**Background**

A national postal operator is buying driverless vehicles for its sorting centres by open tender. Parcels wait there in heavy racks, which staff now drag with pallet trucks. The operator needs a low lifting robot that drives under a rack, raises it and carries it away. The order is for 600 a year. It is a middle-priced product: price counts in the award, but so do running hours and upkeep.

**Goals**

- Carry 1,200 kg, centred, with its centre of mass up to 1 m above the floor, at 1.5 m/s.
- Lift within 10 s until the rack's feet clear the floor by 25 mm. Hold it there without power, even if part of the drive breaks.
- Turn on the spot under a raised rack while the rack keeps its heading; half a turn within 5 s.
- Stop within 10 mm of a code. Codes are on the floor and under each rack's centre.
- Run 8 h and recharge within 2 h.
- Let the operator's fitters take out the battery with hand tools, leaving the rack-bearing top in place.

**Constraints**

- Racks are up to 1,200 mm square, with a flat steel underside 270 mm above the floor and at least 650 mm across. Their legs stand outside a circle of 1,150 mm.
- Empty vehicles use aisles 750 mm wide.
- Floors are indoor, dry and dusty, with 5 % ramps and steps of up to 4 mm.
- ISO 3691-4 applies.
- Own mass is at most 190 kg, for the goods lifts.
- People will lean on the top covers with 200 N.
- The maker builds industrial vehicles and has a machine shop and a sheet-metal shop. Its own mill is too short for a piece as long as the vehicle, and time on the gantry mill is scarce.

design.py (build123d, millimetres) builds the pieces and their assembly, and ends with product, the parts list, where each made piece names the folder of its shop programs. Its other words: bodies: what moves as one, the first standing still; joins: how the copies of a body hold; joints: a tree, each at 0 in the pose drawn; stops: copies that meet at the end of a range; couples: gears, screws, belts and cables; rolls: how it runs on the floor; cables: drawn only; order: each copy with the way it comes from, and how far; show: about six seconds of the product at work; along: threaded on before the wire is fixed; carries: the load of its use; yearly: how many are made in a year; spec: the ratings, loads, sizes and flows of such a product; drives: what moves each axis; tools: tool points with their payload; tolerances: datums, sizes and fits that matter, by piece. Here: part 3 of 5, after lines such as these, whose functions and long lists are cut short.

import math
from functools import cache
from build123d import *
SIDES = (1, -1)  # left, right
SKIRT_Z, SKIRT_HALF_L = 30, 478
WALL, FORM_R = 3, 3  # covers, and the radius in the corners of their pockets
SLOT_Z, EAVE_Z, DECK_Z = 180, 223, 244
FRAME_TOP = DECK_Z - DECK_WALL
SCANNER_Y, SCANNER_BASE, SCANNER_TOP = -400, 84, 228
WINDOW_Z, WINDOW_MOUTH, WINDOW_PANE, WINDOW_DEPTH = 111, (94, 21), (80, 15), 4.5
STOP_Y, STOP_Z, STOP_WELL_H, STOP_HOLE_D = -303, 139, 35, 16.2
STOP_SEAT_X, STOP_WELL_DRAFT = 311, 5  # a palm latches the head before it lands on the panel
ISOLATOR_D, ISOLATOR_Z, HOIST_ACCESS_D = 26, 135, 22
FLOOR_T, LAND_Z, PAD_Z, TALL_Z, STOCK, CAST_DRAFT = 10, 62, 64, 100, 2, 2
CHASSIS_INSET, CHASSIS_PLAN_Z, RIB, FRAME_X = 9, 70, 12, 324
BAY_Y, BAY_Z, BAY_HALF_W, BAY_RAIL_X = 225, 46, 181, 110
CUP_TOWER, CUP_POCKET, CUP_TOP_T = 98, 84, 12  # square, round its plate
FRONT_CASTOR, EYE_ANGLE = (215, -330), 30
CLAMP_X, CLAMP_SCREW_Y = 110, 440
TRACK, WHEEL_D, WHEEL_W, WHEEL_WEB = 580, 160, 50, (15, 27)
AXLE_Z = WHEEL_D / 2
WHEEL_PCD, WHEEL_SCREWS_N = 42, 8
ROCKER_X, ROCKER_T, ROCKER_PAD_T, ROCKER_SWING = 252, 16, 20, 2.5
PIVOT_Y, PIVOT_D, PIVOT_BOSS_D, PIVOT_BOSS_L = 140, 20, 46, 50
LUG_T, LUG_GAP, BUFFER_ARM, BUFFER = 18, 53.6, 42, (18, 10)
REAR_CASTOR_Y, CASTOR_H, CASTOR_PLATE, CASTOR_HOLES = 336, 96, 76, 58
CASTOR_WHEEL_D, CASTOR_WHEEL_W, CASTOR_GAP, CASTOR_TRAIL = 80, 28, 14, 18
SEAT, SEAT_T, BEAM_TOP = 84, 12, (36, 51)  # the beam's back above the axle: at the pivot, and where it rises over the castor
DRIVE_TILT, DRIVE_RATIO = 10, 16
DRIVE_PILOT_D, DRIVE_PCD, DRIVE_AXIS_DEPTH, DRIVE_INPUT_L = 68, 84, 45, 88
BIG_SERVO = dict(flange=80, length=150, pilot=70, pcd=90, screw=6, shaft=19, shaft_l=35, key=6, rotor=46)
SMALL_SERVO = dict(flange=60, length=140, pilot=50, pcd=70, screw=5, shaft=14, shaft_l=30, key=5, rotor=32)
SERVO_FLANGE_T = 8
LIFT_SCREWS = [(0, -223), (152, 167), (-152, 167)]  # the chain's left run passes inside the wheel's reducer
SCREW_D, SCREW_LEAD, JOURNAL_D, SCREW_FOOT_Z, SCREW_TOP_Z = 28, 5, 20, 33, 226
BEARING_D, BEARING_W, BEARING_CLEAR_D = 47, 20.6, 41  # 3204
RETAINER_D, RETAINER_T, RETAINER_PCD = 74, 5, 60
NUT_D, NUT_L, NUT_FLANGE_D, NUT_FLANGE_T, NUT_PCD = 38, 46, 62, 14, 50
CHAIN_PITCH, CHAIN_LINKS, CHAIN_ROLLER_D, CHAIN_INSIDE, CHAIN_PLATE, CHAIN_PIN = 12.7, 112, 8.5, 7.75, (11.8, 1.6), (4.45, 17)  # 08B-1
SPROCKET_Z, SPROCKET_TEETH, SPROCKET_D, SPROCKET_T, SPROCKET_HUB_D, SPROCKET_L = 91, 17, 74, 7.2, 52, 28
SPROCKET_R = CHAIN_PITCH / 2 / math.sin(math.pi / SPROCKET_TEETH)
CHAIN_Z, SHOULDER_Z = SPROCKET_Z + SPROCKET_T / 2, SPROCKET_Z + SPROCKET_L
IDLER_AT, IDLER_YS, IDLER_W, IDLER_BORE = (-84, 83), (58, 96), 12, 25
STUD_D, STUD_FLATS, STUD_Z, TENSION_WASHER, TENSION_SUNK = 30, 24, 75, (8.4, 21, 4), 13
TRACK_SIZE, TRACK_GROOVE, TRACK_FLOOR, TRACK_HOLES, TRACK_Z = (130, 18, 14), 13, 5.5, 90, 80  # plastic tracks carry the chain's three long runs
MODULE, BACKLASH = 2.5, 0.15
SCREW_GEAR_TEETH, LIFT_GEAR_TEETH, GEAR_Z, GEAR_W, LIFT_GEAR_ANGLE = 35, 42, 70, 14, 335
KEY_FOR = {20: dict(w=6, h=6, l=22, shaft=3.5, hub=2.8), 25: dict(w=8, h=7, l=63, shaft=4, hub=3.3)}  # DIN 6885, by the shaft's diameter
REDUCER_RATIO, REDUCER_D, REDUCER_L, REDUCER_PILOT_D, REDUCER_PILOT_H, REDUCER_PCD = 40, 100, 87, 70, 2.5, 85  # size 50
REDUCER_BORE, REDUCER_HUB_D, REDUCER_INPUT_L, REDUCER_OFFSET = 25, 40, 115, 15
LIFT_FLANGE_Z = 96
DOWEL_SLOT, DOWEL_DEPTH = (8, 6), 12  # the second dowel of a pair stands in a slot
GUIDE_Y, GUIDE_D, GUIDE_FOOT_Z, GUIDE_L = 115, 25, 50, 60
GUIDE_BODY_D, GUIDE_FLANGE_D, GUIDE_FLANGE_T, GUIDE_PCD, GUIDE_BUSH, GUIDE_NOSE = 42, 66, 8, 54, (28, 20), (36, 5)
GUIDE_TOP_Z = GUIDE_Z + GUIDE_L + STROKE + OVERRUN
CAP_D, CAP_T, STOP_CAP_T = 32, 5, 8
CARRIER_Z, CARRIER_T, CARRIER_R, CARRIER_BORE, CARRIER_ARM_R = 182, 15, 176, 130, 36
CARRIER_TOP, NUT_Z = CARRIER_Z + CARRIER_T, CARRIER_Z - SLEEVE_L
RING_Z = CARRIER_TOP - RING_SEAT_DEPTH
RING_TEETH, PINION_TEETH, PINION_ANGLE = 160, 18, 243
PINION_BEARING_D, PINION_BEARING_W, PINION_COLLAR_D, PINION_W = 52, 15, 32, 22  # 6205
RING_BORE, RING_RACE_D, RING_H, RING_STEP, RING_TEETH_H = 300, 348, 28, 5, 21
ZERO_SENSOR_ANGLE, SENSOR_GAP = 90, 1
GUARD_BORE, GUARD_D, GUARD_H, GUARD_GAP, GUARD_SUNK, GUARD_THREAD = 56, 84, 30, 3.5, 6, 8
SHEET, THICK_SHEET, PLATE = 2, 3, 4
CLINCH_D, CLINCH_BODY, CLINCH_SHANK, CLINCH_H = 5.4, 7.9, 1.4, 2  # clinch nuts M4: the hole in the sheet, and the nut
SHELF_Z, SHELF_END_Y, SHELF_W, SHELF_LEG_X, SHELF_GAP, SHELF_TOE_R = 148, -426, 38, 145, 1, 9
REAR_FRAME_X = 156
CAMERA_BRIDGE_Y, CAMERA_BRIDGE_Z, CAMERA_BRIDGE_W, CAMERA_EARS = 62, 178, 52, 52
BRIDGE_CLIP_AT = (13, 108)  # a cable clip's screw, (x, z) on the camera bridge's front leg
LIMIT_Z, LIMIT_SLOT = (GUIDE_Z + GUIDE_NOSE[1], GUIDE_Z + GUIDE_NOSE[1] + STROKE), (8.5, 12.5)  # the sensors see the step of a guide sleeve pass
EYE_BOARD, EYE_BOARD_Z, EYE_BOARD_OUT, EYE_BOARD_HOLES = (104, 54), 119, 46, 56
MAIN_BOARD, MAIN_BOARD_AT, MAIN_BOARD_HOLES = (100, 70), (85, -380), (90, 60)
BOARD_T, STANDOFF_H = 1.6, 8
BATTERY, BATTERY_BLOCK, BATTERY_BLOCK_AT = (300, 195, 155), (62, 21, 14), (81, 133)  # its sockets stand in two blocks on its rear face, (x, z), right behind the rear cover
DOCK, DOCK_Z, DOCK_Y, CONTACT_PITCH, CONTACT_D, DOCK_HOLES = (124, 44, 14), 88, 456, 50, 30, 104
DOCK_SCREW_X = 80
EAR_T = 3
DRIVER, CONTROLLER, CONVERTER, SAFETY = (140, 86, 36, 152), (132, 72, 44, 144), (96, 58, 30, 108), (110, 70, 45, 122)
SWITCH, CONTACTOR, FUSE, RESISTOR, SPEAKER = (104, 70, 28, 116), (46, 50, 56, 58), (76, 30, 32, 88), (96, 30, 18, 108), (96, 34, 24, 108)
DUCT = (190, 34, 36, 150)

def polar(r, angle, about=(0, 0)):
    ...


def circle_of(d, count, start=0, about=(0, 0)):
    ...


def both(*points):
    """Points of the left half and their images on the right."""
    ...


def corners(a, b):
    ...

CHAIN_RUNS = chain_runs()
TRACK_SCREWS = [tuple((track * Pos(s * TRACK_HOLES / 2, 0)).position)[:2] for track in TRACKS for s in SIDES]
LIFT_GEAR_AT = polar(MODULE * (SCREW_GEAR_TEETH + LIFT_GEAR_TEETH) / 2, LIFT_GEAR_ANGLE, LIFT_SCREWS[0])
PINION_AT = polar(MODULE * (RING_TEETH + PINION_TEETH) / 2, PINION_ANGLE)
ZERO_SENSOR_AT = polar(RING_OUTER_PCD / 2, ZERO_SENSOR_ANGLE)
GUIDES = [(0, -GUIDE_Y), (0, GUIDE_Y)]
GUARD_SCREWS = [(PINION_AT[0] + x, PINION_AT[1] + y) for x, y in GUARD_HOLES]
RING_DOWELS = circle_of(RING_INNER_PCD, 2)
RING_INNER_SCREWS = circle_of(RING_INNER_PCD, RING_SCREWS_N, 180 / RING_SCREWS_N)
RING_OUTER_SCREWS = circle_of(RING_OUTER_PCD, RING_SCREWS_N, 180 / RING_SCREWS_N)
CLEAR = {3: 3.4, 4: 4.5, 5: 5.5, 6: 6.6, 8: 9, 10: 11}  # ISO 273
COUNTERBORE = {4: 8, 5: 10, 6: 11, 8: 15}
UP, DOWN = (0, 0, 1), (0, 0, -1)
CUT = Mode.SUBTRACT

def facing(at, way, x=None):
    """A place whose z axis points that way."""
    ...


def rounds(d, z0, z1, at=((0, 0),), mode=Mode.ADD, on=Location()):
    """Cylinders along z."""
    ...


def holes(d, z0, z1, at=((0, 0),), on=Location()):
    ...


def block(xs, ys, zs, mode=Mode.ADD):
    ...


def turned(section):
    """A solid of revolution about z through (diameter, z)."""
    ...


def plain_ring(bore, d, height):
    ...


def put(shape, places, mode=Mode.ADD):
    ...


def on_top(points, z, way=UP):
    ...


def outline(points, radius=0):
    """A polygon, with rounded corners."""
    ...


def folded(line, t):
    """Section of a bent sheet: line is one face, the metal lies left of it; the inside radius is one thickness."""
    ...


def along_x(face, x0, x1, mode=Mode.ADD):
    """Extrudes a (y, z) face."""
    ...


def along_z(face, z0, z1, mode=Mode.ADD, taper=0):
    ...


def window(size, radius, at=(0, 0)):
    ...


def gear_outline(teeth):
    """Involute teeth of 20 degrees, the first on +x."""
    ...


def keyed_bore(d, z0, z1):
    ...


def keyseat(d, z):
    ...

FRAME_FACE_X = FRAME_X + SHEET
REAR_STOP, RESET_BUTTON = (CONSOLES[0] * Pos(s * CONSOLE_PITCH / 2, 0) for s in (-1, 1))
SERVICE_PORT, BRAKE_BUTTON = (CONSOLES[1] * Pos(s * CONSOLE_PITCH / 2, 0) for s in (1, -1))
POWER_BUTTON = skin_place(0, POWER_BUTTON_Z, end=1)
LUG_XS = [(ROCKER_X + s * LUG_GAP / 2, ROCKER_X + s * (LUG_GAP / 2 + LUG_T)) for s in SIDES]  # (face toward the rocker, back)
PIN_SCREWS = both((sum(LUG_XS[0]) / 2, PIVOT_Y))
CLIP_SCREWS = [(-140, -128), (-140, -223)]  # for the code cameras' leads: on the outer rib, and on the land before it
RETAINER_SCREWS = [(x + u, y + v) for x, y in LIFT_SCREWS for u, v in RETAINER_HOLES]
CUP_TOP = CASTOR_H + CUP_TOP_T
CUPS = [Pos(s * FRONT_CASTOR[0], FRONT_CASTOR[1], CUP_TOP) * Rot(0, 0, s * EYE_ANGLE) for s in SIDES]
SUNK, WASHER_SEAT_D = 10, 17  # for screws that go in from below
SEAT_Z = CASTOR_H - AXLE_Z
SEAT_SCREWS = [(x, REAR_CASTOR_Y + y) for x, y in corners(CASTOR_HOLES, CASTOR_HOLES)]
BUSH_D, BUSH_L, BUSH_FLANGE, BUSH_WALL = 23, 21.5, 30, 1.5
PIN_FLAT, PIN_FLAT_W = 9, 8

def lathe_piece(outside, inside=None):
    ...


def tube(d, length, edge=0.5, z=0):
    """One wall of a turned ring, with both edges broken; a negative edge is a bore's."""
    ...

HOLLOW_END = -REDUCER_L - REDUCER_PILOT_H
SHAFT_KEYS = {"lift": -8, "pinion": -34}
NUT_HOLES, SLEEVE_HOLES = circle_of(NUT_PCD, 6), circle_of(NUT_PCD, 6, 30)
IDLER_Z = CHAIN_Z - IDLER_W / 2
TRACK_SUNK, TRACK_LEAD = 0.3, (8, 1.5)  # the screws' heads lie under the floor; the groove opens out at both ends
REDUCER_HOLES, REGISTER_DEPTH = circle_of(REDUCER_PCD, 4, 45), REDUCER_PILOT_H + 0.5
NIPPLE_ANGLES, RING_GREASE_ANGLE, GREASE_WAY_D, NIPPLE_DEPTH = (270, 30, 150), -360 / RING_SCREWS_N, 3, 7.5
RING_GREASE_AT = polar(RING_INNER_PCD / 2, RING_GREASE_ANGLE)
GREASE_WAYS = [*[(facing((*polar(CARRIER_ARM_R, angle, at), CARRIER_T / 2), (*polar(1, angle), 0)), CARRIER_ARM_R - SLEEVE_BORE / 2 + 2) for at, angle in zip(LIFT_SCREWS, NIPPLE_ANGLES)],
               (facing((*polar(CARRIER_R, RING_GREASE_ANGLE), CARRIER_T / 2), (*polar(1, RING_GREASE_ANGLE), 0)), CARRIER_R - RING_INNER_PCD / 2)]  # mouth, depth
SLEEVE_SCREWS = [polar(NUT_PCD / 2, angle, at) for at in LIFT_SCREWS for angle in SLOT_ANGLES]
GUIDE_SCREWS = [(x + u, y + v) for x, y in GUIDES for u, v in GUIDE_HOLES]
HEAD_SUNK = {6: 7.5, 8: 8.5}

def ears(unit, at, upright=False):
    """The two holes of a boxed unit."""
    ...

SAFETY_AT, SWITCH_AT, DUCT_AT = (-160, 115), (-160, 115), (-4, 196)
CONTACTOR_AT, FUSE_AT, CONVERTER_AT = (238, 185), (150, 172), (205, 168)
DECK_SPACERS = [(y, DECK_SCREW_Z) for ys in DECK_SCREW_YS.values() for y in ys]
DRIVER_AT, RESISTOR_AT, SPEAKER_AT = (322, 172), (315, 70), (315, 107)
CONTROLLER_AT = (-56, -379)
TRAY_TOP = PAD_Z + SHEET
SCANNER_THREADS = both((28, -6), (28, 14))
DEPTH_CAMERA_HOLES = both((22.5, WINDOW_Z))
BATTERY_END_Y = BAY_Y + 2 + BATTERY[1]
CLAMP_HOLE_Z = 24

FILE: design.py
def make_dock_bracket():
    """It is screwed to the battery, and slides out with it."""
    t, upright = THICK_SHEET, Location(Plane.XZ)
    hat = [(DOCK[0] / 2 + 1, DOCK_Y - t), (DOCK[0] / 2 + 1, BATTERY_END_Y), (DOCK_SCREW_X + 11, BATTERY_END_Y)]
    with BuildPart() as bracket:
        along_z(folded([(-x, y) for x, y in hat[::-1]] + hat, t), DOCK_Z - DOCK[1] / 2, DOCK_Z + DOCK[1] / 2)
        holes(CLEAR[6], -BATTERY_END_Y - t, -BATTERY_END_Y, both((DOCK_SCREW_X, DOCK_Z)), upright)
        holes(CLINCH_D, -DOCK_Y, t - DOCK_Y, both((DOCK_HOLES / 2, DOCK_Z)), upright)
        holes(28, -DOCK_Y, t - DOCK_Y, both((CONTACT_PITCH / 2, DOCK_Z)), upright)
    return bracket.part


DOCK_SUNK, CONTACT_HOLE_D = 5, 8.2


def dock_outline():
    return window(DOCK[:2], 6)


def make_dock_insulator():
    with BuildPart() as body:
        along_z(dock_outline(), 0, DOCK[2])
        holes(CONTACT_HOLE_D, 0, DOCK[2], both((CONTACT_PITCH / 2, 0)))
        holes(CLEAR[4], 0, DOCK[2], both((DOCK_HOLES / 2, 0)))
        holes(COUNTERBORE[4], DOCK[2] - DOCK_SUNK, DOCK[2], both((DOCK_HOLES / 2, 0)))
    return body.part


CONTACT_STEM, CONTACT_THREAD = 32, 19
CONTACT_OUTSIDE = [(6.4, -CONTACT_STEM), (8, 0.8 - CONTACT_STEM), (8, 0), (CONTACT_D, 0), (CONTACT_D, 4), (CONTACT_D - 2, 5)]


def make_charging_contact():
    return lathe_piece(CONTACT_OUTSIDE)


def bare_board(size, screws):
    with BuildPart() as board:
        along_z(window(size, 2), 0, BOARD_T)
        holes(3.2, 0, BOARD_T, screws)
    return board.part


def make_eye_board():
    return bare_board(EYE_BOARD, both((EYE_BOARD_HOLES / 2, 0)))


def make_distribution_board():
    return bare_board(MAIN_BOARD, corners(*MAIN_BOARD_HOLES))


# ================================================================ bought parts and units
def socket(across, z, depth):
    with BuildSketch() as hexagon:
        RegularPolygon(across / 2, 6, major_radius=False)
    along_z(hexagon.face(), z - depth, z, CUT)


def shank(d, length):
    return [(0, -length), (d - 1.2, -length), (d, 0.6 - length)]


def cap_screw(d, length):  # ISO 4762
    head = {3: 5.5, 4: 7, 5: 8.5, 6: 10, 8: 13}[d]
    with BuildPart() as screw:
        add(turned(shank(d, length) + [(d, 0), (head, 0), (head, 0.9 * d), (0.9 * head, d), (0, d)]))
        socket({3: 2.5, 4: 3, 5: 4, 6: 5, 8: 6}[d], d, 0.55 * d)
    return screw.part


def button_screw(d, length):  # ISO 7380
    with BuildPart() as screw:
        add(turned(shank(d, length) + [(d, 0), (1.9 * d, 0), (1.9 * d, 0.08 * d), (1.72 * d, 0.22 * d), (0.78 * d, 0.55 * d), (0, 0.55 * d)]))
        socket(0.6 * d, 0.55 * d, 0.35 * d)
    return screw.part


def sunk_screw(d, length):  # ISO 10642
    with BuildPart() as screw:
        add(turned(shank(d, length) + [(d, -0.62 * d), (2.24 * d, 0), (0, 0)]))
        socket({4: 2.5, 5: 3, 6: 4, 8: 5}[d], 0, 0.44 * d)
    return screw.part


def set_screw(d, length):  # ISO 4026
    with BuildPart() as screw:
        add(turned([(0, -length), (d - 2, -length), (d, 1 - length), (d, 0), (0, 0)]))
        socket(d / 2, 0, 0.55 * d)
    return screw.part


def hex_nut(across, height, d):
    with BuildPart() as nut:
        with BuildSketch():
            RegularPolygon(across / 2, 6, major_radius=False)
            Circle(d / 2, mode=CUT)
        extrude(amount=height)
    return nut.part


def tapping_screw(d, length):  # pan head, for plastics
    with BuildPart() as screw:
        add(turned([(0, -length), (0.2 * d, -length), (d, 0.8 * d - length), (d, 0), (1.9 * d, 0), (1.9 * d, 0.48 * d), (1.25 * d, 0.83 * d), (0, 0.83 * d)]))
        socket(0.6 * d, 0.83 * d, 0.45 * d)
    return screw.part


def clinch_nut(height):
    return turned([(4, -CLINCH_SHANK), (CLINCH_D, -CLINCH_SHANK), (CLINCH_D, 0), (CLINCH_BODY, 0), (CLINCH_BODY, height), (4, height)])


def dowel(d, length):  # ISO 2338
    return lathe_piece(tube(d, length, 0.6))


def parallel_key(shaft):  # DIN 6885 A
    size = KEY_FOR[shaft]
    with BuildPart() as key:
        with BuildSketch():
            SlotOverall(size["l"], size["w"])
        extrude(amount=size["h"])
        chamfer(key.faces().sort_by(Axis.Z)[0].edges() + key.faces().sort_by(Axis.Z)[-1].edges(), 0.3)
    return key.part


def plug(places, width=12, height=12):
    """Keyed sockets with their plugs, standing on each place."""
    with BuildPart() as body:
        along_z(window((width, width), 2), -1, height * 0.5)
        along_z(window((width - 3, width - 3), 2), height * 0.5, height)
        block((-1.5, 1.5), (0, width / 2 + 1), (-1, height * 0.45))
    put(body.part, places)


PLUG_H, ELBOW_H, ELBOW_L = 12, 13, 24
# Widths of the plugs that carry power: one pole for 16 mm2 and 120 A; three phases of 4 mm2 or of 1.5 mm2, with the brake's pair
POLE_W, WHEEL_PLUG_W, AXIS_PLUG_W = 18, 22, 17


def servo_plugs(size):
    """(place, width) of the power and encoder plugs: on elbows on top of the wheels' servos, in the end cap of the small ones."""
    f, l = size["flange"], size["length"]
    if size is BIG_SERVO:
        return [(Pos(x, f / 2 + ELBOW_H, 60 - l), width) for x, width in ((12, WHEEL_PLUG_W), (-14, 14))]
    return [(facing((x, 0, -l), DOWN, (1, 0, 0)), width) for x, width in ((11, AXIS_PLUG_W), (-11, 14))]


def servo_case(size):
    f, l = size["flange"], size["length"]
    screws = circle_of(size["pcd"], 4, 45)
    with BuildPart() as case:
        along_z(window((f, f), 3), -l, 0)
        for x, y in screws:  # the corners are fluted for the key
            along_z(window((24, 24), 6, (x + math.copysign(6, x), y + math.copysign(6, y))), -l, -SERVO_FLANGE_T, CUT)
        for z in (0.58 * l, 0.82 * l):  # seams of the brake and the encoder cap
            add(turned([(f - 1, -z), (2 * f, -z), (2 * f, -z - 1), (f - 1, -z - 1)]), mode=CUT)
        rounds(size["pilot"] - 0.04, 0, 3)
        holes(CLEAR[size["screw"]], -SERVO_FLANGE_T, 0, screws)
        holes(size["shaft"] + 0.2, 12 - l, 3)
        holes(size["rotor"] + 1, -0.55 * l - 1, -17)
        for place, width in servo_plugs(size):
            if size is BIG_SERVO:
                extrude(place * window((width, ELBOW_H + width / 2 + 2), 2, (0, (width / 2 - ELBOW_H - 2) / 2)), -ELBOW_L)
            plug([place], width)
    return case.part


def servo_rotor(size):
    with BuildPart() as rotor:
        rounds(size["shaft"], 14 - size["length"], size["shaft_l"])
        rounds(size["rotor"], -0.55 * size["length"], -18)
        block((0, size["shaft"] / 2 + 0.4 * size["key"]), (-size["key"] / 2, size["key"] / 2), (8, size["shaft_l"] - 2))
    return rotor.part


def input_face(length, depth, offset=0):
    """Where the servo sits on a right-angle reducer; z points into the reducer."""
    return facing((length, offset, -depth), (-1, 0, 0), (0, 0, 1))


DRIVE_INPUT, SMALL_INPUT = input_face(DRIVE_INPUT_L, DRIVE_AXIS_DEPTH), input_face(REDUCER_INPUT_L, REDUCER_L / 2, REDUCER_OFFSET)
DRIVE_FLANGE_D, DRIVE_CORE_D, WHEEL_PILOT_D = 56, 40, 20
DRIVE_FACE_X = ROCKER_X - ROCKER_PAD_T / 2
DRIVE_OUTPUT_L = TRACK / 2 - WHEEL_W / 2 + WHEEL_WEB[0] - DRIVE_FACE_X


def hub_screw(size):
    return facing((0, size["shaft"] / 2, 22), (0, 1, 0))


def input_neck(face, size, length, d):
    f = size["flange"]
    rounds(d, 15, length - 25, on=face)
    extrude(face * window((f, f), 3), 16)
    holes(size["pilot"], 0, 4, on=face)
    holes(size["shaft"] + 13, 0, length, on=face)
    holes(size["screw"], 0, 16, circle_of(size["pcd"], 4, 45), face)
    holes(8, 0, f, on=face * hub_screw(size))  # the key reaches the hub's screw here


def reducer_input(size, length):
    """The keyed hub and first pinion, in the servo's coordinates."""
    with BuildPart() as hub:
        rounds(size["shaft"] + 12.8, 6, length)
        holes(size["shaft"], 6, size["shaft_l"])
        block((0, size["shaft"] / 2 + 0.45 * size["key"]), (-size["key"] / 2, size["key"] / 2), (6, size["shaft_l"]), CUT)
        holes(5, -1, 7, on=hub_screw(size))
    return hub.part


def make_wheel_reducer():
    with BuildPart() as case:
        add(lathe_piece([(80, -90), (96, -82), (96, 0), (DRIVE_PILOT_D - 0.04, 0), (DRIVE_PILOT_D - 0.04, 18), (DRIVE_PILOT_D - 2, 19)]))
        input_neck(DRIVE_INPUT, BIG_SERVO, DRIVE_INPUT_L, 74)
        holes(DRIVE_FLANGE_D + 0.2, -10, 19)
        holes(DRIVE_CORE_D + 0.2, -76, 0)
        holes(8, -18, 0, circle_of(DRIVE_PCD, 6, 30))
    return case.part


def make_wheel_reducer_output():
    with BuildPart() as shaft:
        add(lathe_piece([(DRIVE_CORE_D, -75.9), (DRIVE_CORE_D, -9.9), (DRIVE_FLANGE_D, -9.9), (DRIVE_FLANGE_D, DRIVE_OUTPUT_L), (WHEEL_PILOT_D - 0.04, DRIVE_OUTPUT_L),
                         (WHEEL_PILOT_D - 0.04, DRIVE_OUTPUT_L + 7), (WHEEL_PILOT_D - 2, DRIVE_OUTPUT_L + 8)]))
        holes(6, DRIVE_OUTPUT_L - 16, DRIVE_OUTPUT_L, circle_of(WHEEL_PCD, WHEEL_SCREWS_N))
    return shaft.part


REDUCER_CORE_D, REDUCER_THREAD = 60, 16


def reducer_wall(hub, core, play=0):
    """The hollow shaft's outside, with the hypoid wheel on it, or its room in the case."""
    return [(hub, HOLLOW_END), (hub, 16 - REDUCER_L - play), (core, 16 - REDUCER_L - play), (core, play - 16), (hub, play - 16), (hub, REDUCER_PILOT_H)]


def make_small_reducer():
    pilot = REDUCER_PILOT_D - 0.04
    with BuildPart() as case:
        add(lathe_piece([(pilot, HOLLOW_END), (pilot, -REDUCER_L), (REDUCER_D - 4, -REDUCER_L), (REDUCER_D, 2 - REDUCER_L), (REDUCER_D, 0), (pilot, 0),
                         (pilot, REDUCER_PILOT_H - 0.5), (pilot - 1, REDUCER_PILOT_H)]))
        input_neck(SMALL_INPUT, SMALL_SERVO, REDUCER_INPUT_L, 64)
        add(lathe_piece(reducer_wall(REDUCER_HUB_D + 0.2, REDUCER_CORE_D + 0.2, 0.1)), mode=CUT)
        holes(8, -REDUCER_THREAD, 0, REDUCER_HOLES)
    return case.part


def make_small_reducer_output():
    with BuildPart() as shaft:
        add(lathe_piece(reducer_wall(REDUCER_HUB_D, REDUCER_CORE_D)))
        keyed_bore(REDUCER_BORE, HOLLOW_END, REDUCER_PILOT_H)
    return shaft.part


TYRE_BORE = 140


def make_wheel_centre():
    a, b = WHEEL_WEB
    with BuildPart() as centre:
        add(turned([(WHEEL_PILOT_D, a), (120, a), (128, 0), (TYRE_BORE, 0), (TYRE_BORE, WHEEL_W), (128, WHEEL_W), (120, b), (WHEEL_PILOT_D, b)]))
        holes(CLEAR[6], a, b, circle_of(WHEEL_PCD, WHEEL_SCREWS_N))
        holes(24, a, b, circle_of(88, 6))
    return centre.part

def make_tyre():
    with BuildPart() as tyre:
        add(plain_ring(TYRE_BORE, WHEEL_D, WHEEL_W))
        fillet([e for e in tyre.edges().filter_by(GeomType.CIRCLE) if e.radius > TYRE_BORE / 2 + 1], 4)
    return tyre.part


CASTOR_PLATE_T, CASTOR_AXLE_Z = 8, CASTOR_WHEEL_D / 2 - CASTOR_H


def make_castor_plate():
    with BuildPart() as plate:
        along_z(window((CASTOR_PLATE, CASTOR_PLATE), 8), -CASTOR_PLATE_T, 0)
        holes(8, -CASTOR_PLATE_T, 0, corners(CASTOR_HOLES, CASTOR_HOLES))
        add(turned([(0, -CASTOR_PLATE_T), (24, -CASTOR_PLATE_T), (24, -11), (32, -11), (32, -13), (0, -13)]))
    return plate.part


def make_castor_fork():
    with BuildPart() as fork:
        rounds(66, -15, -CASTOR_PLATE_T - 0.05)
        along_x(outline([(-30, -12), (30, -12), (CASTOR_TRAIL + 14, CASTOR_AXLE_Z - 14), (CASTOR_TRAIL - 14, CASTOR_AXLE_Z - 14)], 3), -6, 6)
        add(turned([(0, -CASTOR_PLATE_T), (24.1, -CASTOR_PLATE_T), (24.1, -10.95), (32.1, -10.95), (32.1, -13.05), (0, -13.05)]), mode=CUT)
        holes(15.1, -6, 6, [(CASTOR_TRAIL, CASTOR_AXLE_Z)], Location(Plane.YZ))
    return fork.part


def make_castor_wheels():
    d, near, far = CASTOR_WHEEL_D, CASTOR_GAP / 2, CASTOR_GAP / 2 + CASTOR_WHEEL_W
    half = [(15, 6.1), (30, 6.1), (30, near), (d - 4, near), (d, near + 2), (d, far - 2), (d - 4, far), (d - 18, far), (d - 20, far - 3), (20, far - 3), (20, far), (0, far)]
    return turned([(size, -z) for size, z in half[::-1]] + half)


def make_rubber_stop():
    return lathe_piece([(6, -10), (6, 0), (BUFFER[0], 0), (BUFFER[0], BUFFER[1] - 2), (BUFFER[0] - 4, BUFFER[1])])


BUSH_TIGHT = 0.05  # wrapped bushes are so much over their H7 seats


def make_flanged_bush():
    d = BUSH_D + BUSH_TIGHT
    return turned([(PIVOT_D, BUSH_WALL), (BUSH_FLANGE, BUSH_WALL), (BUSH_FLANGE, 0), (d, 0), (d, BUSH_WALL - BUSH_L), (PIVOT_D, BUSH_WALL - BUSH_L)])


def make_guide_bush():
    return plain_ring(GUIDE_D + 0.05, GUIDE_BUSH[0] + BUSH_TIGHT, GUIDE_BUSH[1])


def circlip(groove):  # DIN 471
    lug = groove / 2 + 2
    with BuildPart() as clip:
        rounds(groove + 5, 0, 1.2, [(0.5, 0)])
        rounds(6, 0, 1.2, [(-lug, 4), (-lug, -4)])
        holes(groove, 0, 1.2)
        holes(2, 0, 1.2, [(-lug - 0.5, 4), (-lug - 0.5, -4)])
        block((-groove, 0), (-1, 1), (0, 1.2), CUT)
    return clip.part


GREASE_NIPPLE_D = 6  # thread, major diameter
GREASE_NIPPLE_DEEP = 5.5  # length of the thread
GREASE_NIPPLE_AF = 7  # hexagon, across flats
GREASE_NIPPLE_BODY = 3  # height of the hexagon
GREASE_NIPPLE_ANGLE = 0  # the head's lean from the thread's axis
GREASE_NIPPLE_Z = 3  # height at which the head's axis leaves the thread's
GREASE_NIPPLE_OUT = 0  # along the head's axis to its foot
GREASE_NIPPLE_HEAD = 6.5  # diameter of the head's bead, which the coupler grips


def make_grease_nipple_nipple():
    lean = math.radians(GREASE_NIPPLE_ANGLE)
    along = (math.sin(lean), 0, math.cos(lean))
    with BuildPart() as nipple:
        Cylinder(GREASE_NIPPLE_D / 2, GREASE_NIPPLE_DEEP, align=(Align.CENTER, Align.CENTER, Align.MAX))
        chamfer(nipple.edges().group_by(Axis.Z)[0], 0.6)
        with BuildSketch():
            RegularPolygon(GREASE_NIPPLE_AF / 2, 6, major_radius=False, rotation=30)  # a flat faces +x
        extrude(amount=GREASE_NIPPLE_BODY)
        with BuildSketch(Plane(origin=(0, 0, GREASE_NIPPLE_Z), x_dir=(along[2], 0, -along[0]), z_dir=(0, -1, 0))):  # half the head
            f = GREASE_NIPPLE_OUT
            Polygon((0, 0), (3, 0), (3, f), (2.45, f + 1.4), (2.45, f + 2.8), (GREASE_NIPPLE_HEAD / 2, f + 3.8), (GREASE_NIPPLE_HEAD / 2, f + 4.9), (1.6, f + 7.5), (0, f + 7.5), align=None)
        revolve(axis=Axis((0, 0, GREASE_NIPPLE_Z), along))
        with Locations(Plane(origin=(0, 0, GREASE_NIPPLE_Z), x_dir=(along[2], 0, -along[0]), z_dir=along).offset(GREASE_NIPPLE_OUT + 7.5)):
            Cylinder(1, 1, mode=Mode.SUBTRACT)
            with Locations((0, 0, -0.9)):
                Sphere(0.9)  # the ball that closes it
        with Locations((0, 0, -GREASE_NIPPLE_DEEP)):
            Cylinder(1.25, GREASE_NIPPLE_DEEP + GREASE_NIPPLE_Z, align=(Align.CENTER, Align.CENTER, Align.MIN), mode=Mode.SUBTRACT)
    return nipple.part


P_CLIP_NYLON_D = 10  # diameter of the cable or bundle that it holds
P_CLIP_NYLON_W = 10  # width of the band
P_CLIP_NYLON_T = 1.2  # thickness of the band
P_CLIP_NYLON_BEND = 1  # inner radius of the upper leg's bend
P_CLIP_NYLON_HOLE = 4.4  # screw hole
P_CLIP_NYLON_HX = 13.0  # from the cable's axis to the screw
P_CLIP_NYLON_END = 18.0  # from the cable's axis to the legs' end


def make_p_clip_nylon_band():
    r, b = P_CLIP_NYLON_D / 2 + P_CLIP_NYLON_T / 2, P_CLIP_NYLON_BEND + P_CLIP_NYLON_T / 2  # to the middle of the band: the loop, the upper leg's bend
    zl, zu = r + P_CLIP_NYLON_T / 2, 1.5 * P_CLIP_NYLON_T + 0.2
    fall = math.asin((zl - zu - b) / (r + b))
    xb = (r + b) * math.cos(fall)
    deg = math.degrees(fall)
    with BuildPart() as band:
        with BuildLine(Plane.XZ) as path:
            Line((P_CLIP_NYLON_END, P_CLIP_NYLON_T / 2), (0, P_CLIP_NYLON_T / 2))
            CenterArc((0, zl), r, -90, -270 - deg)
            CenterArc((xb, zu + b), b, 180 - deg, 90 + deg)
            Line((xb, zu), (P_CLIP_NYLON_END, zu))
        with BuildSketch(Plane(origin=(P_CLIP_NYLON_END, 0, P_CLIP_NYLON_T / 2), x_dir=(0, 1, 0), z_dir=(-1, 0, 0))):
            Rectangle(P_CLIP_NYLON_W, P_CLIP_NYLON_T)
        sweep(path=path.line)
        with Locations((P_CLIP_NYLON_HX, 0)):
            Cylinder(P_CLIP_NYLON_HOLE / 2, 10, mode=Mode.SUBTRACT)
        fillet(band.edges().filter_by(Axis.Z).group_by(Axis.X)[-1], 0.4 * P_CLIP_NYLON_W)  # the legs' rounded ends
    return band.part


CLIP_LEGS, CLIP_AXIS = 2 * P_CLIP_NYLON_T + 0.2, P_CLIP_NYLON_T + P_CLIP_NYLON_D / 2  # heights over its seat
SCREW_KEYS = {"sprocket": (SPROCKET_Z + SHOULDER_Z) / 2, "gear": (PAD_Z + SPROCKET_Z) / 2}
BEARING_Z = PAD_Z - BEARING_W
LOCK_NUT_H = 8


def make_lead_screw():
    with BuildPart() as screw:
        add(lathe_piece([(JOURNAL_D - 1.6, SCREW_FOOT_Z), (JOURNAL_D, SCREW_FOOT_Z + 0.8), (JOURNAL_D, SHOULDER_Z), (SCREW_D, SHOULDER_Z), (SCREW_D, SCREW_TOP_Z - 1.2),
                         (SCREW_D - 2.4, SCREW_TOP_Z)]))
        for z in SCREW_KEYS.values():
            keyseat(JOURNAL_D, z)
    return screw.part


def make_lead_nut():
    """It hangs from its flange, whose upper face is z = 0."""
    with BuildPart() as nut:
        add(lathe_piece([(NUT_D - 2, -NUT_L), (NUT_D, 1 - NUT_L), (NUT_D, -NUT_FLANGE_T), (NUT_FLANGE_D, -NUT_FLANGE_T), (NUT_FLANGE_D, 0)], tube(SCREW_D + 0.5, NUT_L, -1, -NUT_L)))
        holes(CLEAR[6], -NUT_FLANGE_T, 0, NUT_HOLES)
    return nut.part


def bearing_ring(inner):
    gap = 0 if inner else 0.05
    race = [(29 + gap, 0), (29 + gap, 4 - gap), (36 + gap, 4 - gap), (36 + gap, BEARING_W - 4 + gap), (29 + gap, BEARING_W - 4 + gap), (29 + gap, BEARING_W)]
    if inner:
        return turned([(JOURNAL_D, 0), *race, (JOURNAL_D, BEARING_W)])
    return turned([(BEARING_D, 0), (39, 0), (39, 1), (race[0][0], 1), *race[1:-1], (race[0][0], BEARING_W - 1), (39, BEARING_W - 1), (39, BEARING_W), (BEARING_D, BEARING_W)])


def make_lock_nut():
    with BuildPart() as nut:
        add(turned([(JOURNAL_D, 0), (32, 0), (32, LOCK_NUT_H - 2), (28, LOCK_NUT_H), (JOURNAL_D, LOCK_NUT_H)]))
        with PolarLocations(16, 4):
            Box(4, 4, 3 * LOCK_NUT_H, mode=CUT)
    return nut.part


def sprocket_outline():
    """A tooth's gap lies on +x."""
    seat = CHAIN_ROLLER_D / 2 + 0.15
    with BuildSketch() as teeth:
        Circle(SPROCKET_D / 2)
        with PolarLocations(SPROCKET_R, SPROCKET_TEETH):
            Circle(seat, mode=CUT)
            Polygon((-1.5, -0.92 * seat), (4, -seat - 2), (4, seat + 2), (-1.5, 0.92 * seat), align=None, mode=CUT)
    return teeth.face()


def make_sprocket():
    with BuildPart() as sprocket:
        along_z(sprocket_outline(), 0, SPROCKET_T)
        rounds(SPROCKET_HUB_D, SPROCKET_T, SPROCKET_L)
        keyed_bore(JOURNAL_D, 0, SPROCKET_L)
    return sprocket.part


def chain_pins():
    pins, ahead = [], 0  # in pitches, to the next pin
    for start, end, (b, rb), side, wrap in CHAIN_RUNS:
        for pitches, at in (((end - start).length / CHAIN_PITCH, lambda f: start + (end - start) * f), (abs(wrap) * SPROCKET_TEETH / 360, lambda f: Vector(polar(rb, side + wrap * f, b)))):
            while ahead < pitches:
                pins.append(at(ahead / pitches))
                ahead += 1
            ahead -= pitches
    return pins[:CHAIN_LINKS]


CHAIN_PINS = chain_pins()


def sprocket_turn(at):
    """The angle at which a sprocket has a roller in its first gap."""
    pin = min(CHAIN_PINS, key=lambda p: (p - Vector(at)).length)
    return math.degrees(math.atan2(pin.Y - at[1], pin.X - at[0]))


def chain_link(outer):
    (height, t), ends = CHAIN_PLATE, both((CHAIN_PITCH / 2, 0))
    inside = CHAIN_INSIDE / 2 + (t + 0.2) * outer
    with BuildPart() as link:
        for z in (inside, -inside - t):
            along_z(window((CHAIN_PITCH + height, height), 99), z, z + t)
        d, length = CHAIN_PIN if outer else (CHAIN_ROLLER_D, CHAIN_INSIDE)
        rounds(d, -length / 2, length / 2, ends)
    return link.part


def make_chain():
    places = [facing((a + b) / 2, UP, b - a) for a, b in zip(CHAIN_PINS, CHAIN_PINS[1:] + CHAIN_PINS[:1])]
    with BuildPart() as chain:
        put(chain_link(False), places[::2])
        put(chain_link(True), places[1::2])
    return chain.part


def ball_bearing_ring(inner, bore, outside, width):
    gap, split = 0 if inner else 0.05, bore + 0.32 * (outside - bore)
    race = [(split + gap, 0), (split + gap, 4 - gap), (split + 5 + gap, 4 - gap), (split + 5 + gap, width - 4 + gap), (split + gap, width - 4 + gap), (split + gap, width)]
    if inner:
        return turned([(bore, 0), *race, (bore, width)])
    land = outside - 6
    return turned([(outside, 0), (land, 0), (land, 0.5), (race[0][0], 0.5), *race[1:-1], (race[0][0], width - 0.5), (land, width - 0.5), (land, width), (outside, width)])


IDLER_BEARING, PINION_BEARING = (IDLER_BORE, 47, IDLER_W), (REDUCER_BORE, PINION_BEARING_D, PINION_BEARING_W)


def make_idler_sprocket():
    with BuildPart() as sprocket:
        along_z(sprocket_outline(), (IDLER_W - SPROCKET_T) / 2, (IDLER_W + SPROCKET_T) / 2)
        holes(IDLER_BEARING[1] - 1, 0, IDLER_W)
        add(ball_bearing_ring(False, *IDLER_BEARING))
    return sprocket.part


def ring_race(gap):
    mid = (RING_STEP + RING_H) / 2
    return [(RING_RACE_D - 2 + gap, mid - 5), (RING_RACE_D + 8 + gap, mid), (RING_RACE_D - 2 + gap, mid + 5)]


RING_SUNK = 9


def make_slewing_inner_ring():
    with BuildPart() as ring:
        add(turned([(RING_BORE, 0), (RING_RACE_D - 2, 0), *ring_race(0), (RING_RACE_D - 2, RING_H), (RING_BORE, RING_H)]))
        holes(CLEAR[8], 0, RING_H, RING_INNER_SCREWS)
        holes(COUNTERBORE[8] - 1, RING_H - RING_SUNK, RING_H, RING_INNER_SCREWS)
        holes(6, 0, DOWEL_DEPTH, RING_DOWELS[:1])
        along_z(window(DOWEL_SLOT, 99, RING_DOWELS[1]), 0, DOWEL_DEPTH, CUT)
        race = (RING_STEP + RING_H) / 2
        holes(GREASE_WAY_D + 2, 0, race + GREASE_WAY_D, [RING_GREASE_AT])
        holes(GREASE_WAY_D, 0, RING_RACE_D / 10, on=facing((*RING_GREASE_AT, race), (*polar(1, RING_GREASE_ANGLE), 0)))
    return ring.part


def make_slewing_gear_ring():
    top, race = RING_STEP + RING_H, ring_race(0.1)
    with BuildPart() as ring:
        along_z(gear_outline(RING_TEETH), RING_STEP, RING_STEP + RING_TEETH_H)
        rounds(MODULE * (RING_TEETH - 3.2), RING_STEP, top)
        add(turned([(0, 0), (race[0][0], 0), *race, (race[0][0], RING_H), (RING_RACE_D + 2, RING_H), (RING_RACE_D + 2, top), (0, top)]), mode=CUT)
        holes(8, top - 20, top, RING_OUTER_SCREWS)
        holes(10, RING_STEP, RING_STEP + 4, [ZERO_SENSOR_AT])  # the zero mark
    return ring.part


def make_proximity_sensor():
    """M8, flush; its face is z = 0 and looks along +z."""
    return lathe_piece([(5, -46), (6.5, -40), (8, -40), (8, 0)])


def boxed(unit, plugs, fins=0, bare=0):
    """A unit in a case, standing on z = 0 with an ear at each end."""
    l, w, h, pitch = unit
    with BuildPart() as case:
        along_z(window((l, w), 3), 0, h)
        chamfer(case.faces().sort_by(Axis.Z)[-1].edges(), 1)
        along_z(window((pitch + 11, min(w, 24)), 4), 0, EAR_T)
        holes(CLEAR[4], 0, EAR_T, ears(unit, (0, 0)))
        for k in range(fins):
            y = (k - (fins - 1) / 2) * 6
            block((-l / 2 + 4, 4 - bare), (y - 1.5, y + 1.5), (h - 6, h), CUT)
        for name, place in plugs.items():
            plug([place], POWER_PLUGS.get(name, 12))
    return case.part


POWER_PLUGS = dict(wheel=WHEEL_PLUG_W, axis=AXIS_PLUG_W, plus=POLE_W, plus_link=POLE_W, minus=POLE_W, minus_link=POLE_W, line=POLE_W, load=POLE_W)


def lid_plugs(unit, **at):
    return {name: Pos(x, y, unit[2]) for name, (x, y) in at.items()}


def end_plugs(unit, way, **at):
    return {name: facing((way * unit[0] / 2, y, z), (way, 0, 0), (0, 1, 0)) for name, (y, z) in at.items()}


DRIVER_PLUGS = lid_plugs(DRIVER, wheel=(56, 26), axis=(56, 0), wheel_encoder=(58, -28), axis_encoder=(34, -30), sensors=(34, -10), can_in=(34, 10), dump=(34, 30),
                         stop=(14, -30), speed=(14, -10), aux=(14, 10), can_out=(14, 30), plus=(-10, -32), plus_link=(-10, -11), minus_link=(-10, 11), minus=(-10, 32))
CONTROLLER_PLUGS = lid_plugs(CONTROLLER, power=(52, 18), net=(52, 0), depth=(52, -18), can=(-52, 18), aerial=(-52, 0), aerial2=(-52, -18))
CONVERTER_PLUGS = end_plugs(CONVERTER, 1, out=(20, 15)) | end_plugs(CONVERTER, -1, supply=(20, 15))
SAFETY_PLUGS = lid_plugs(SAFETY, power=(42, 18), stops=(42, -18), edges=(21, 18), scanner=(21, -18), right_speed=(0, 18), fields=(0, -18), rear_edge=(-21, 18), coil=(-21, -18),
                         sonars=(-21, 0), left_speed=(-42, 22), drives=(-42, 0), rear=(-42, -22))
SWITCH_PLUGS = lid_plugs(SWITCH, power=(30, 12), net=(30, -12), scanner=(10, 12), up=(10, -12), down=(-10, -12), service=(-10, 12))
CONTACTOR_PLUGS = lid_plugs(CONTACTOR, line=(11, 12), load=(-11, 12), coil=(0, -14))
FUSE_PLUGS = lid_plugs(FUSE, line=(26, 0), load=(-26, 0), tap=(0, 0))
RESISTOR_PLUGS, SPEAKER_PLUGS = lid_plugs(RESISTOR, lead=(36, 0)), lid_plugs(SPEAKER, lead=(36, 0))
BATTERY_PLUGS = {name: facing((s * (BATTERY_BLOCK_AT[0] + x), BATTERY[1] + BATTERY_BLOCK[1] / 2 + 1, BATTERY_BLOCK_AT[1] + way * BATTERY_BLOCK[2] / 2), (0, 0, way), (0, way, 0))
                 for names, x, way in ((("plus", "minus"), 17, 1), (("data", "wake"), -17, 1), (("charge", "charge_return"), 0, -1)) for s, name in zip(SIDES, names)}
BATTERY_HOLES = both((CLAMP_X, CLAMP_HOLE_Z), (DOCK_SCREW_X, DOCK_Z - BAY_Z))


def make_speaker():
    with BuildPart() as case:
        add(boxed(SPEAKER, SPEAKER_PLUGS))
        holes(3, SPEAKER[2] - 3, SPEAKER[2], [(x, y) for x in range(-36, 19, 6) for y in (-8, 0, 8)])
    return case.part


def make_duct():
    l, w, h, pitch = DUCT
    with BuildPart() as duct:
        block((-l / 2, l / 2), (-w / 2, w / 2), (0, h))
        block((-l, l), (1.5 - w / 2, w / 2 - 1.5), (EAR_T, h), CUT)
        for k in range(-5, 6):
            block((16 * k - 3, 16 * k + 3), (-w, w), (8, h), CUT)
        for s in SIDES:  # grooves for the lid
            block((-l, l), (s * (w / 2 - LID_BARB - 0.1), s * w), (h - LID_LEG - 0.5, h - LID_LEG + 2), CUT)
        holes(CLEAR[4], 0, EAR_T, ears(DUCT, (0, 0)))
    return duct.part


LID_T, LID_LEG, LID_BARB = 1.2, 6, 0.5


def make_duct_lid():
    l, w, h, pitch = DUCT
    inner, outer, foot = w / 2 + 0.1, w / 2 + 0.1 + LID_T, h - LID_LEG
    half = [(inner, h), (inner, foot + 1.9), (w / 2 - LID_BARB, foot + 1.9), (inner, foot), (outer, foot), (outer, h + LID_T)]
    with BuildPart() as lid:
        along_x(outline(half + [(-y, z) for y, z in half[::-1]]), -l / 2, l / 2)
    return lid.part


def make_battery():
    w, l, h = BATTERY
    with BuildPart() as pack:
        along_z(window((w, l), 5, (0, l / 2)), 0, h)
        chamfer(pack.faces().sort_by(Axis.Z)[-1].edges(), 2)
        block((-w, w), (-1, 6), (0, 6), CUT)
        with Locations(*both((BATTERY_BLOCK_AT[0], l + BATTERY_BLOCK[1] / 2, BATTERY_BLOCK_AT[1]))):
            Box(*BATTERY_BLOCK)
        for name, place in BATTERY_PLUGS.items():
            plug([place], 12 if name in ("data", "wake") else POLE_W - 2)
        isolator = facing((0, l, ISOLATOR_Z - BAY_Z), (0, 1, 0), (1, 0, 0))  # its knob stands out through the rear cover
        put(lathe_piece([(ISOLATOR_D + 6, 0), (ISOLATOR_D + 6, 22), (ISOLATOR_D, 22), (ISOLATOR_D, 44)]), [isolator])
        extrude(isolator * Pos(0, 0, 44) * window((ISOLATOR_D - 2, 8), 3), 10)
        with BuildLine() as bow:  # the pull handle
            FilletPolyline((-42, l - 1, 120), (-42, l + 18, 120), (42, l + 18, 120), (42, l - 1, 120), radius=10)
        with BuildSketch(Plane(bow.line @ 0, z_dir=bow.line % 0)):
            Circle(4)
        sweep()
        holes(6, -l, 12 - l, BATTERY_HOLES, Location(Plane.XZ))
    return pack.part


SCANNER_PLUGS = {name: facing((s * SCANNER_BASE / 2, y, 10), (s, 0, 0), (0, 1, 0)) for name, s, y in (("safety", 1, -8), ("fields", 1, 10), ("net", -1, 10))}


def make_scanner_base():
    shoulder = SLOT_Z - SHELF_Z - 3
    with BuildPart() as base:
        along_z(window((SCANNER_BASE, SCANNER_BASE - 8), 16), 0, shoulder)
        fillet(base.faces().sort_by(Axis.Z)[-1].edges(), 3)
        holes(4, 0, 10, SCANNER_THREADS)
        plug(list(SCANNER_PLUGS.values()))
    return base.part


def make_scanner_window():
    shoulder, top = SLOT_Z - SHELF_Z - 3, SCANNER_TOP - SHELF_Z
    return lathe_piece([(70, shoulder), (67, shoulder + 5), (62, top - 11), (58, top - 10), (58, top - 9), (61, top - 9), (60, top - 1), (58, top)])


DEPTH_PLUG = facing((45, 0, 9), (1, 0, 0), (0, 1, 0))


def make_depth_camera():
    with BuildPart() as camera:
        along_z(window((90, 25), 8), 0, 22)
        holes(9, 20.5, 22, [(-30, 0), (-10, 0), (14, 0), (30, 0)])
        holes(4, 0, 8, both((DEPTH_CAMERA_HOLES[0][0], 0)))
        plug([DEPTH_PLUG], 9)
    return camera.part


CODE_PLUG = facing((0, 18, 14), (0, 1, 0), (1, 0, 0))


def make_code_camera():
    with BuildPart() as camera:
        along_z(window((36, 36), 4), 0, 24)
        along_z(window((CAMERA_EARS + 11, 14), 5), 0, EAR_T)
        add(lathe_piece([(34, 24), (34, 30), (32, 31)]))  # ring light
        holes(20, 27, 31)
        rounds(15, 27, 33)
        holes(CLEAR[4], 0, EAR_T, both((CAMERA_EARS / 2, 0)))
        plug([CODE_PLUG], 11)
    return camera.part


def make_antenna():
    with BuildPart() as pad:
        along_z(window((24, 44), 6), 0, 8)
        fillet(pad.faces().sort_by(Axis.Z)[-1].edges(), 2)
    return pad.part


STOP_D, STOP_COLLAR, STOP_HEAD, STOP_RISE, STOP_BARREL, STOP_DEEP, STOP_NUT_H = 16, (20, 5), (30, 14), 27, 9.5, 28, 4
STOP_BLOCK, STOP_TAB = (8.8, 17.8), (2.8, 0.5, 6)


def make_stop_body():
    with BuildPart() as body:
        rounds(STOP_COLLAR[0], 0, STOP_COLLAR[1])
        fillet(body.edges().group_by(Axis.Z)[-1], 1.2)
        rounds(STOP_D, -STOP_BARREL, 0)
        holes(0.82 * STOP_D + 0.3, 0, STOP_COLLAR[1])
    return body.part


def make_stop_head():
    with BuildPart() as head:
        rounds(STOP_HEAD[0], STOP_RISE - STOP_HEAD[1], STOP_RISE)
        fillet(head.edges().group_by(Axis.Z)[-1], STOP_HEAD[1] / 2)
        fillet(head.edges().group_by(Axis.Z)[0], 1.5)
        rounds(0.82 * STOP_D, STOP_COLLAR[1] - 0.8, STOP_RISE - 2.8)
    return head.part


def make_stop_nut():
    with BuildPart() as nut:
        rounds(STOP_COLLAR[0], -2 - STOP_NUT_H, -2)
        holes(2, -2 - STOP_NUT_H, -2, circle_of(STOP_COLLAR[0], 12))
        holes(STOP_D, -2 - STOP_NUT_H, -2)
    return nut.part


def make_stop_contacts():
    w, l = STOP_BLOCK
    with BuildPart() as contacts:
        along_z(window((STOP_COLLAR[0], STOP_COLLAR[0]), 2), -STOP_BARREL - 6, -STOP_BARREL)
        for s in SIDES:
            block((s * 0.15, s * (w - 0.15)), (-l / 2, l / 2), (-STOP_DEEP, -STOP_BARREL - 6))
        with Locations(*[(x, y, -STOP_DEEP - STOP_TAB[2] / 2) for x, y in corners(w, l - 1.6 * STOP_TAB[0])]):
            Box(*STOP_TAB)
    return contacts.part


def panel_insert(d, head, deep):
    """A push button, port or sensor that is held in one hole."""
    return lathe_piece([(d - 4, -deep), (d - 4, 6 - deep), (d, 6 - deep), (d, 0), (head, 0), (head, 1.2), (head - 2, 2), (d - 4, 2), (d - 4, 1.4)])


def make_ring_terminal():
    with BuildPart() as lug:
        rounds(16, 0, 1.5)
        block((0, 20), (-4, 4), (0, 1.5))
        block((14, 26), (-4, 4), (0, 7))
        holes(8.4, 0, 1.5)
    return lug.part


# ================================================================ where everything stands
def under(places, z=0):
    """The same places, turned over: for screws that go in from behind."""
    return [p * Pos(0, 0, z) * Rot(180, 0, 0) for p in places]


def spread(places, points, z=0):
    return [p * Pos(x, y, z) for p in places for x, y in points]


def key_place(shaft, d, z):
    return shaft * facing((d / 2 - KEY_FOR[d]["shaft"], 0, z), (1, 0, 0), UP)


DRIVE_WAY = (0, *polar(1, 180 - DRIVE_TILT))
ROCKERS = [Pos(s * ROCKER_X, 0, AXLE_Z) for s in SIDES]
WHEEL_REDUCERS = [facing((s * DRIVE_FACE_X, 0, AXLE_Z), (s, 0, 0), DRIVE_WAY) for s in SIDES]
WHEEL_SERVOS = [facing((p * DRIVE_INPUT).position, -Vector(DRIVE_WAY), (-1, 0, 0)) for p in WHEEL_REDUCERS]
WHEELS = [p * Pos(0, 0, DRIVE_OUTPUT_L - WHEEL_WEB[0]) for p in WHEEL_REDUCERS]
PINS = [facing((s * LUG_XS[0][1], PIVOT_Y, AXLE_Z), (s, 0, 0), UP) for s in SIDES]
CASTORS = both(FRONT_CASTOR) + both((ROCKER_X, REAR_CASTOR_Y))
CASTOR_PLATES = [p * Pos(0, 0, -CUP_TOP_T) for p in CUPS] + on_top(CASTORS[2:], CASTOR_H)
CASTOR_SCREWS = [p * Pos(x, y, SHEET * (y < 0)) for p in CUPS for x, y in corners(CASTOR_HOLES, CASTOR_HOLES)] + spread(ROCKERS, SEAT_SCREWS, SEAT_Z + SEAT_T)
SCREW_AXES = [Pos(*at) * Rot(0, 0, sprocket_turn(at)) for at in LIFT_SCREWS]
NUTS = on_top(LIFT_SCREWS, NUT_Z)
NIPPLES = [Pos(0, 0, CARRIER_Z) * mouth for mouth, depth in GREASE_WAYS]
IDLER = Pos(*IDLER_AT, IDLER_Z) * Rot(0, 0, sprocket_turn(IDLER_AT))
LIFT_REDUCER = facing((*LIFT_GEAR_AT, LIFT_FLANGE_Z), DOWN, (0, 1, 0))
LIFT_MESH = ((LIFT_GEAR_ANGLE - sprocket_turn(LIFT_SCREWS[0])) * SCREW_GEAR_TEETH % 360 - 180) / LIFT_GEAR_TEETH  # a tooth stands in a gap
LIFT_OUTPUT = facing((*LIFT_GEAR_AT, LIFT_FLANGE_Z), DOWN, (*polar(1, LIFT_GEAR_ANGLE - 180 + LIFT_MESH), 0))
TURN_REDUCER = facing((*PINION_AT, CARRIER_Z), UP, (0, 1, 0))
TURN_OUTPUT = facing((*PINION_AT, CARRIER_Z), UP, (*polar(1, PINION_ANGLE - 180 - 180 / PINION_TEETH), 0))
SMALL_REDUCERS, SMALL_OUTPUTS = [LIFT_REDUCER, TURN_REDUCER], [LIFT_OUTPUT, TURN_OUTPUT]
SMALL_SERVOS = [p * SMALL_INPUT for p in SMALL_REDUCERS]
KEYS = [key_place(p, JOURNAL_D, SCREW_KEYS["sprocket"]) for p in SCREW_AXES] + [key_place(SCREW_AXES[0], JOURNAL_D, SCREW_KEYS["gear"])]
LONG_KEYS = [key_place(p, REDUCER_BORE, z) for p, z in zip(SMALL_OUTPUTS, SHAFT_KEYS.values())]
WHEEL_HUBS = [p * DRIVE_INPUT for p in WHEEL_REDUCERS]
HUB_SCREWS = [p * hub_screw(size) * Pos(0, 0, 6) for size, hubs in ((BIG_SERVO, WHEEL_HUBS), (SMALL_SERVO, SMALL_SERVOS)) for p in hubs]
END_CAPS = under(SMALL_OUTPUTS, HOLLOW_END)
EYE_BOARDS = [p * facing((0, SHEET - EYE_BOARD_OUT - STANDOFF_H, EYE_BOARD_Z - CUP_TOP), (0, -1, 0), (1, 0, 0)) for p in CUPS]
DISTRIBUTION_BOARD = Pos(*MAIN_BOARD_AT, PAD_Z + STANDOFF_H)
BOARD_SCREWS = spread(EYE_BOARDS, both((EYE_BOARD_HOLES / 2, 0)), BOARD_T) + spread([DISTRIBUTION_BOARD], corners(*MAIN_BOARD_HOLES), BOARD_T)
CODE_CAMERAS = [facing((0, 0, CAMERA_BRIDGE_Z), UP, (-1, 1, 0)), facing((0, 0, CAMERA_BRIDGE_Z - SHEET), DOWN, (1, 1, 0))]
CABLE_CLIPS = [facing((BRIDGE_CLIP_AT[0], -CAMERA_BRIDGE_Y, BRIDGE_CLIP_AT[1]), (0, 1, 0), (1, 0, 0)), *[facing((*at, z), UP, (-1, 0, 0)) for at, z in zip(CLIP_SCREWS, (TRACK_Z, PAD_Z))]]
LIMIT_SENSORS = [facing((0, GUIDE_Y - GUIDE_BODY_D / 2 - SENSOR_GAP, z), (0, 1, 0), (1, 0, 0)) for z in LIMIT_Z]
ZERO_SENSOR = Pos(*ZERO_SENSOR_AT, RING_Z + RING_STEP - SENSOR_GAP)
SENSOR_NUT_H = 4
SENSOR_NUTS = [facing((0, y, z), (0, 1, 0), (1, 0, 0)) for y in (CAMERA_BRIDGE_Y + SHEET, CAMERA_BRIDGE_Y - SENSOR_NUT_H) for z in LIMIT_Z] + [Pos(*ZERO_SENSOR_AT, CARRIER_Z - SENSOR_NUT_H)]
SCANNER = Pos(0, SCANNER_Y, SHELF_Z)
DEPTH_CAMERA = facing((0, SHELF_END_Y, WINDOW_Z), (0, -1, 0), (1, 0, 0))
BATTERY_PLACE = Pos(0, BATTERY_END_Y - BATTERY[1], BAY_Z)
DOCK_PLACE = facing((0, DOCK_Y, DOCK_Z), (0, 1, 0), UP) * Rot(0, 0, 90)
CONTACTS = both((CONTACT_PITCH / 2, DOCK_Y, DOCK_Z))
M8_NUT_H, LUG_THICK = 6.8, 1.5
TERMINALS = [facing((x, y - M8_NUT_H, z), (0, -1, 0), UP) for x, y, z in CONTACTS]
STOPS = [facing((s * STOP_SEAT_X, STOP_Y, STOP_Z), (s, 0, 0)) for s in SIDES] + [REAR_STOP]
INSERTS = [POWER_BUTTON, RESET_BUTTON, BRAKE_BUTTON, SERVICE_PORT]
PANEL_NUTS = [p * Pos(0, 0, -WALL - 3 - 0.15 * (p is POWER_BUTTON)) for p in INSERTS]  # the bare cover is curved
ANTENNAS = [facing((x, y, FRAME_TOP), DOWN, (1, 0, 0)) for x, y in both((138, 400))]
SPACER_PLACES = [facing((s * FRAME_FACE_X, y, z), (s, 0, 0)) for s in SIDES for y, z in DECK_SPACERS]
WASHER = (8.4, 16, 1.6)  # ISO 7089 M8


def on_side_frame(side, at):
    return facing((side * FRAME_X, *at), (-side, 0, 0), (0, -1, 0))


def on_rear_frame(side, at):
    return facing((side * (REAR_FRAME_X + SHEET), *at), (side, 0, 0), (0, -1, 0))

UNITS = {"controller": (CONTROLLER, Pos(*CONTROLLER_AT, TRAY_TOP)),
         "safety": (SAFETY, on_side_frame(1, SAFETY_AT)), "contactor": (CONTACTOR, on_side_frame(1, CONTACTOR_AT)), "fuse": (FUSE, on_side_frame(1, FUSE_AT)),
         "left duct": (DUCT, on_side_frame(1, DUCT_AT)),
         "switch": (SWITCH, on_side_frame(-1, SWITCH_AT)), "converter": (CONVERTER, on_side_frame(-1, CONVERTER_AT)), "right duct": (DUCT, on_side_frame(-1, DUCT_AT)),
         "left driver": (DRIVER, on_rear_frame(1, DRIVER_AT)), "left resistor": (RESISTOR, on_rear_frame(1, RESISTOR_AT)),
         "right driver": (DRIVER, on_rear_frame(-1, DRIVER_AT)), "right resistor": (RESISTOR, on_rear_frame(-1, RESISTOR_AT)), "speaker": (SPEAKER, on_rear_frame(-1, SPEAKER_AT))}
AT = {name: place for name, (unit, place) in UNITS.items()}

# Screws: the standard part, and each place. Those in sheet metal run in self-locking clinch nuts; all others, but for the boards' and the fascia's, go in with medium thread lock.
SCREWS = {
    "Castor screw": ("ISO4762 M8x22", CASTOR_SCREWS),
    "Pin set screw": ("ISO4026 M6x10", on_top(PIN_SCREWS, AXLE_Z + PIN_FLAT + 10)),
    "Hub set screw": ("ISO4026 M5x6", HUB_SCREWS),
    "Reducer screw": ("ISO4762 M8x35", spread(WHEEL_REDUCERS, circle_of(DRIVE_PCD, 6, 30), ROCKER_PAD_T)),
    "Wheel screw": ("ISO4762 M6x25", spread(WHEELS, circle_of(WHEEL_PCD, WHEEL_SCREWS_N), WHEEL_WEB[1])),
    "Wheel servo screw": ("ISO4762 M6x20", under(spread(WHEEL_SERVOS, circle_of(BIG_SERVO["pcd"], 4, 45)), -SERVO_FLANGE_T)),
    "Small servo screw": ("ISO4762 M5x20", under(spread(SMALL_SERVOS, circle_of(SMALL_SERVO["pcd"], 4, 45)), -SERVO_FLANGE_T)),
    "Retainer screw": ("ISO10642 M5x16", on_top(RETAINER_SCREWS, PAD_Z + RETAINER_T)),
    "Nut screw": ("ISO4762 M6x25", under(spread(NUTS, NUT_HOLES), -NUT_FLANGE_T)),
    "Sleeve screw": ("ISO4762 M6x16", on_top(SLEEVE_SCREWS, CARRIER_TOP - HEAD_SUNK[6])),
    "Guide screw": ("ISO4762 M6x20", on_top(GUIDE_SCREWS, CARRIER_TOP + GUIDE_FLANGE_T)),
    "Post screw": ("ISO4762 M8x25", on_top(GUIDES, SKIRT_Z + SUNK - WASHER[2], DOWN)),
    "Cap screw": ("ISO10642 M6x16", [p * Pos(0, 0, CAP_T) for p in END_CAPS]),
    "Stop cap screw": ("ISO10642 M8x20", on_top(GUIDES, GUIDE_TOP_Z + STOP_CAP_T)),
    "Guard screw": ("ISO4762 M4x30", on_top(GUARD_SCREWS, CARRIER_TOP + GUARD_H - GUARD_SUNK)),
    "Tension screw": ("ISO4762 M8x50", on_top([IDLER_AT], SKIRT_Z + TENSION_SUNK - TENSION_WASHER[2], DOWN)),
    "Track screw": ("ISO10642 M4x16", on_top(TRACK_SCREWS, TRACK_Z + TRACK_FLOOR - TRACK_SUNK)),
    "Clip screw": ("ISO7380 M4x10", spread(CABLE_CLIPS, [(0, 0)], CLIP_LEGS)),
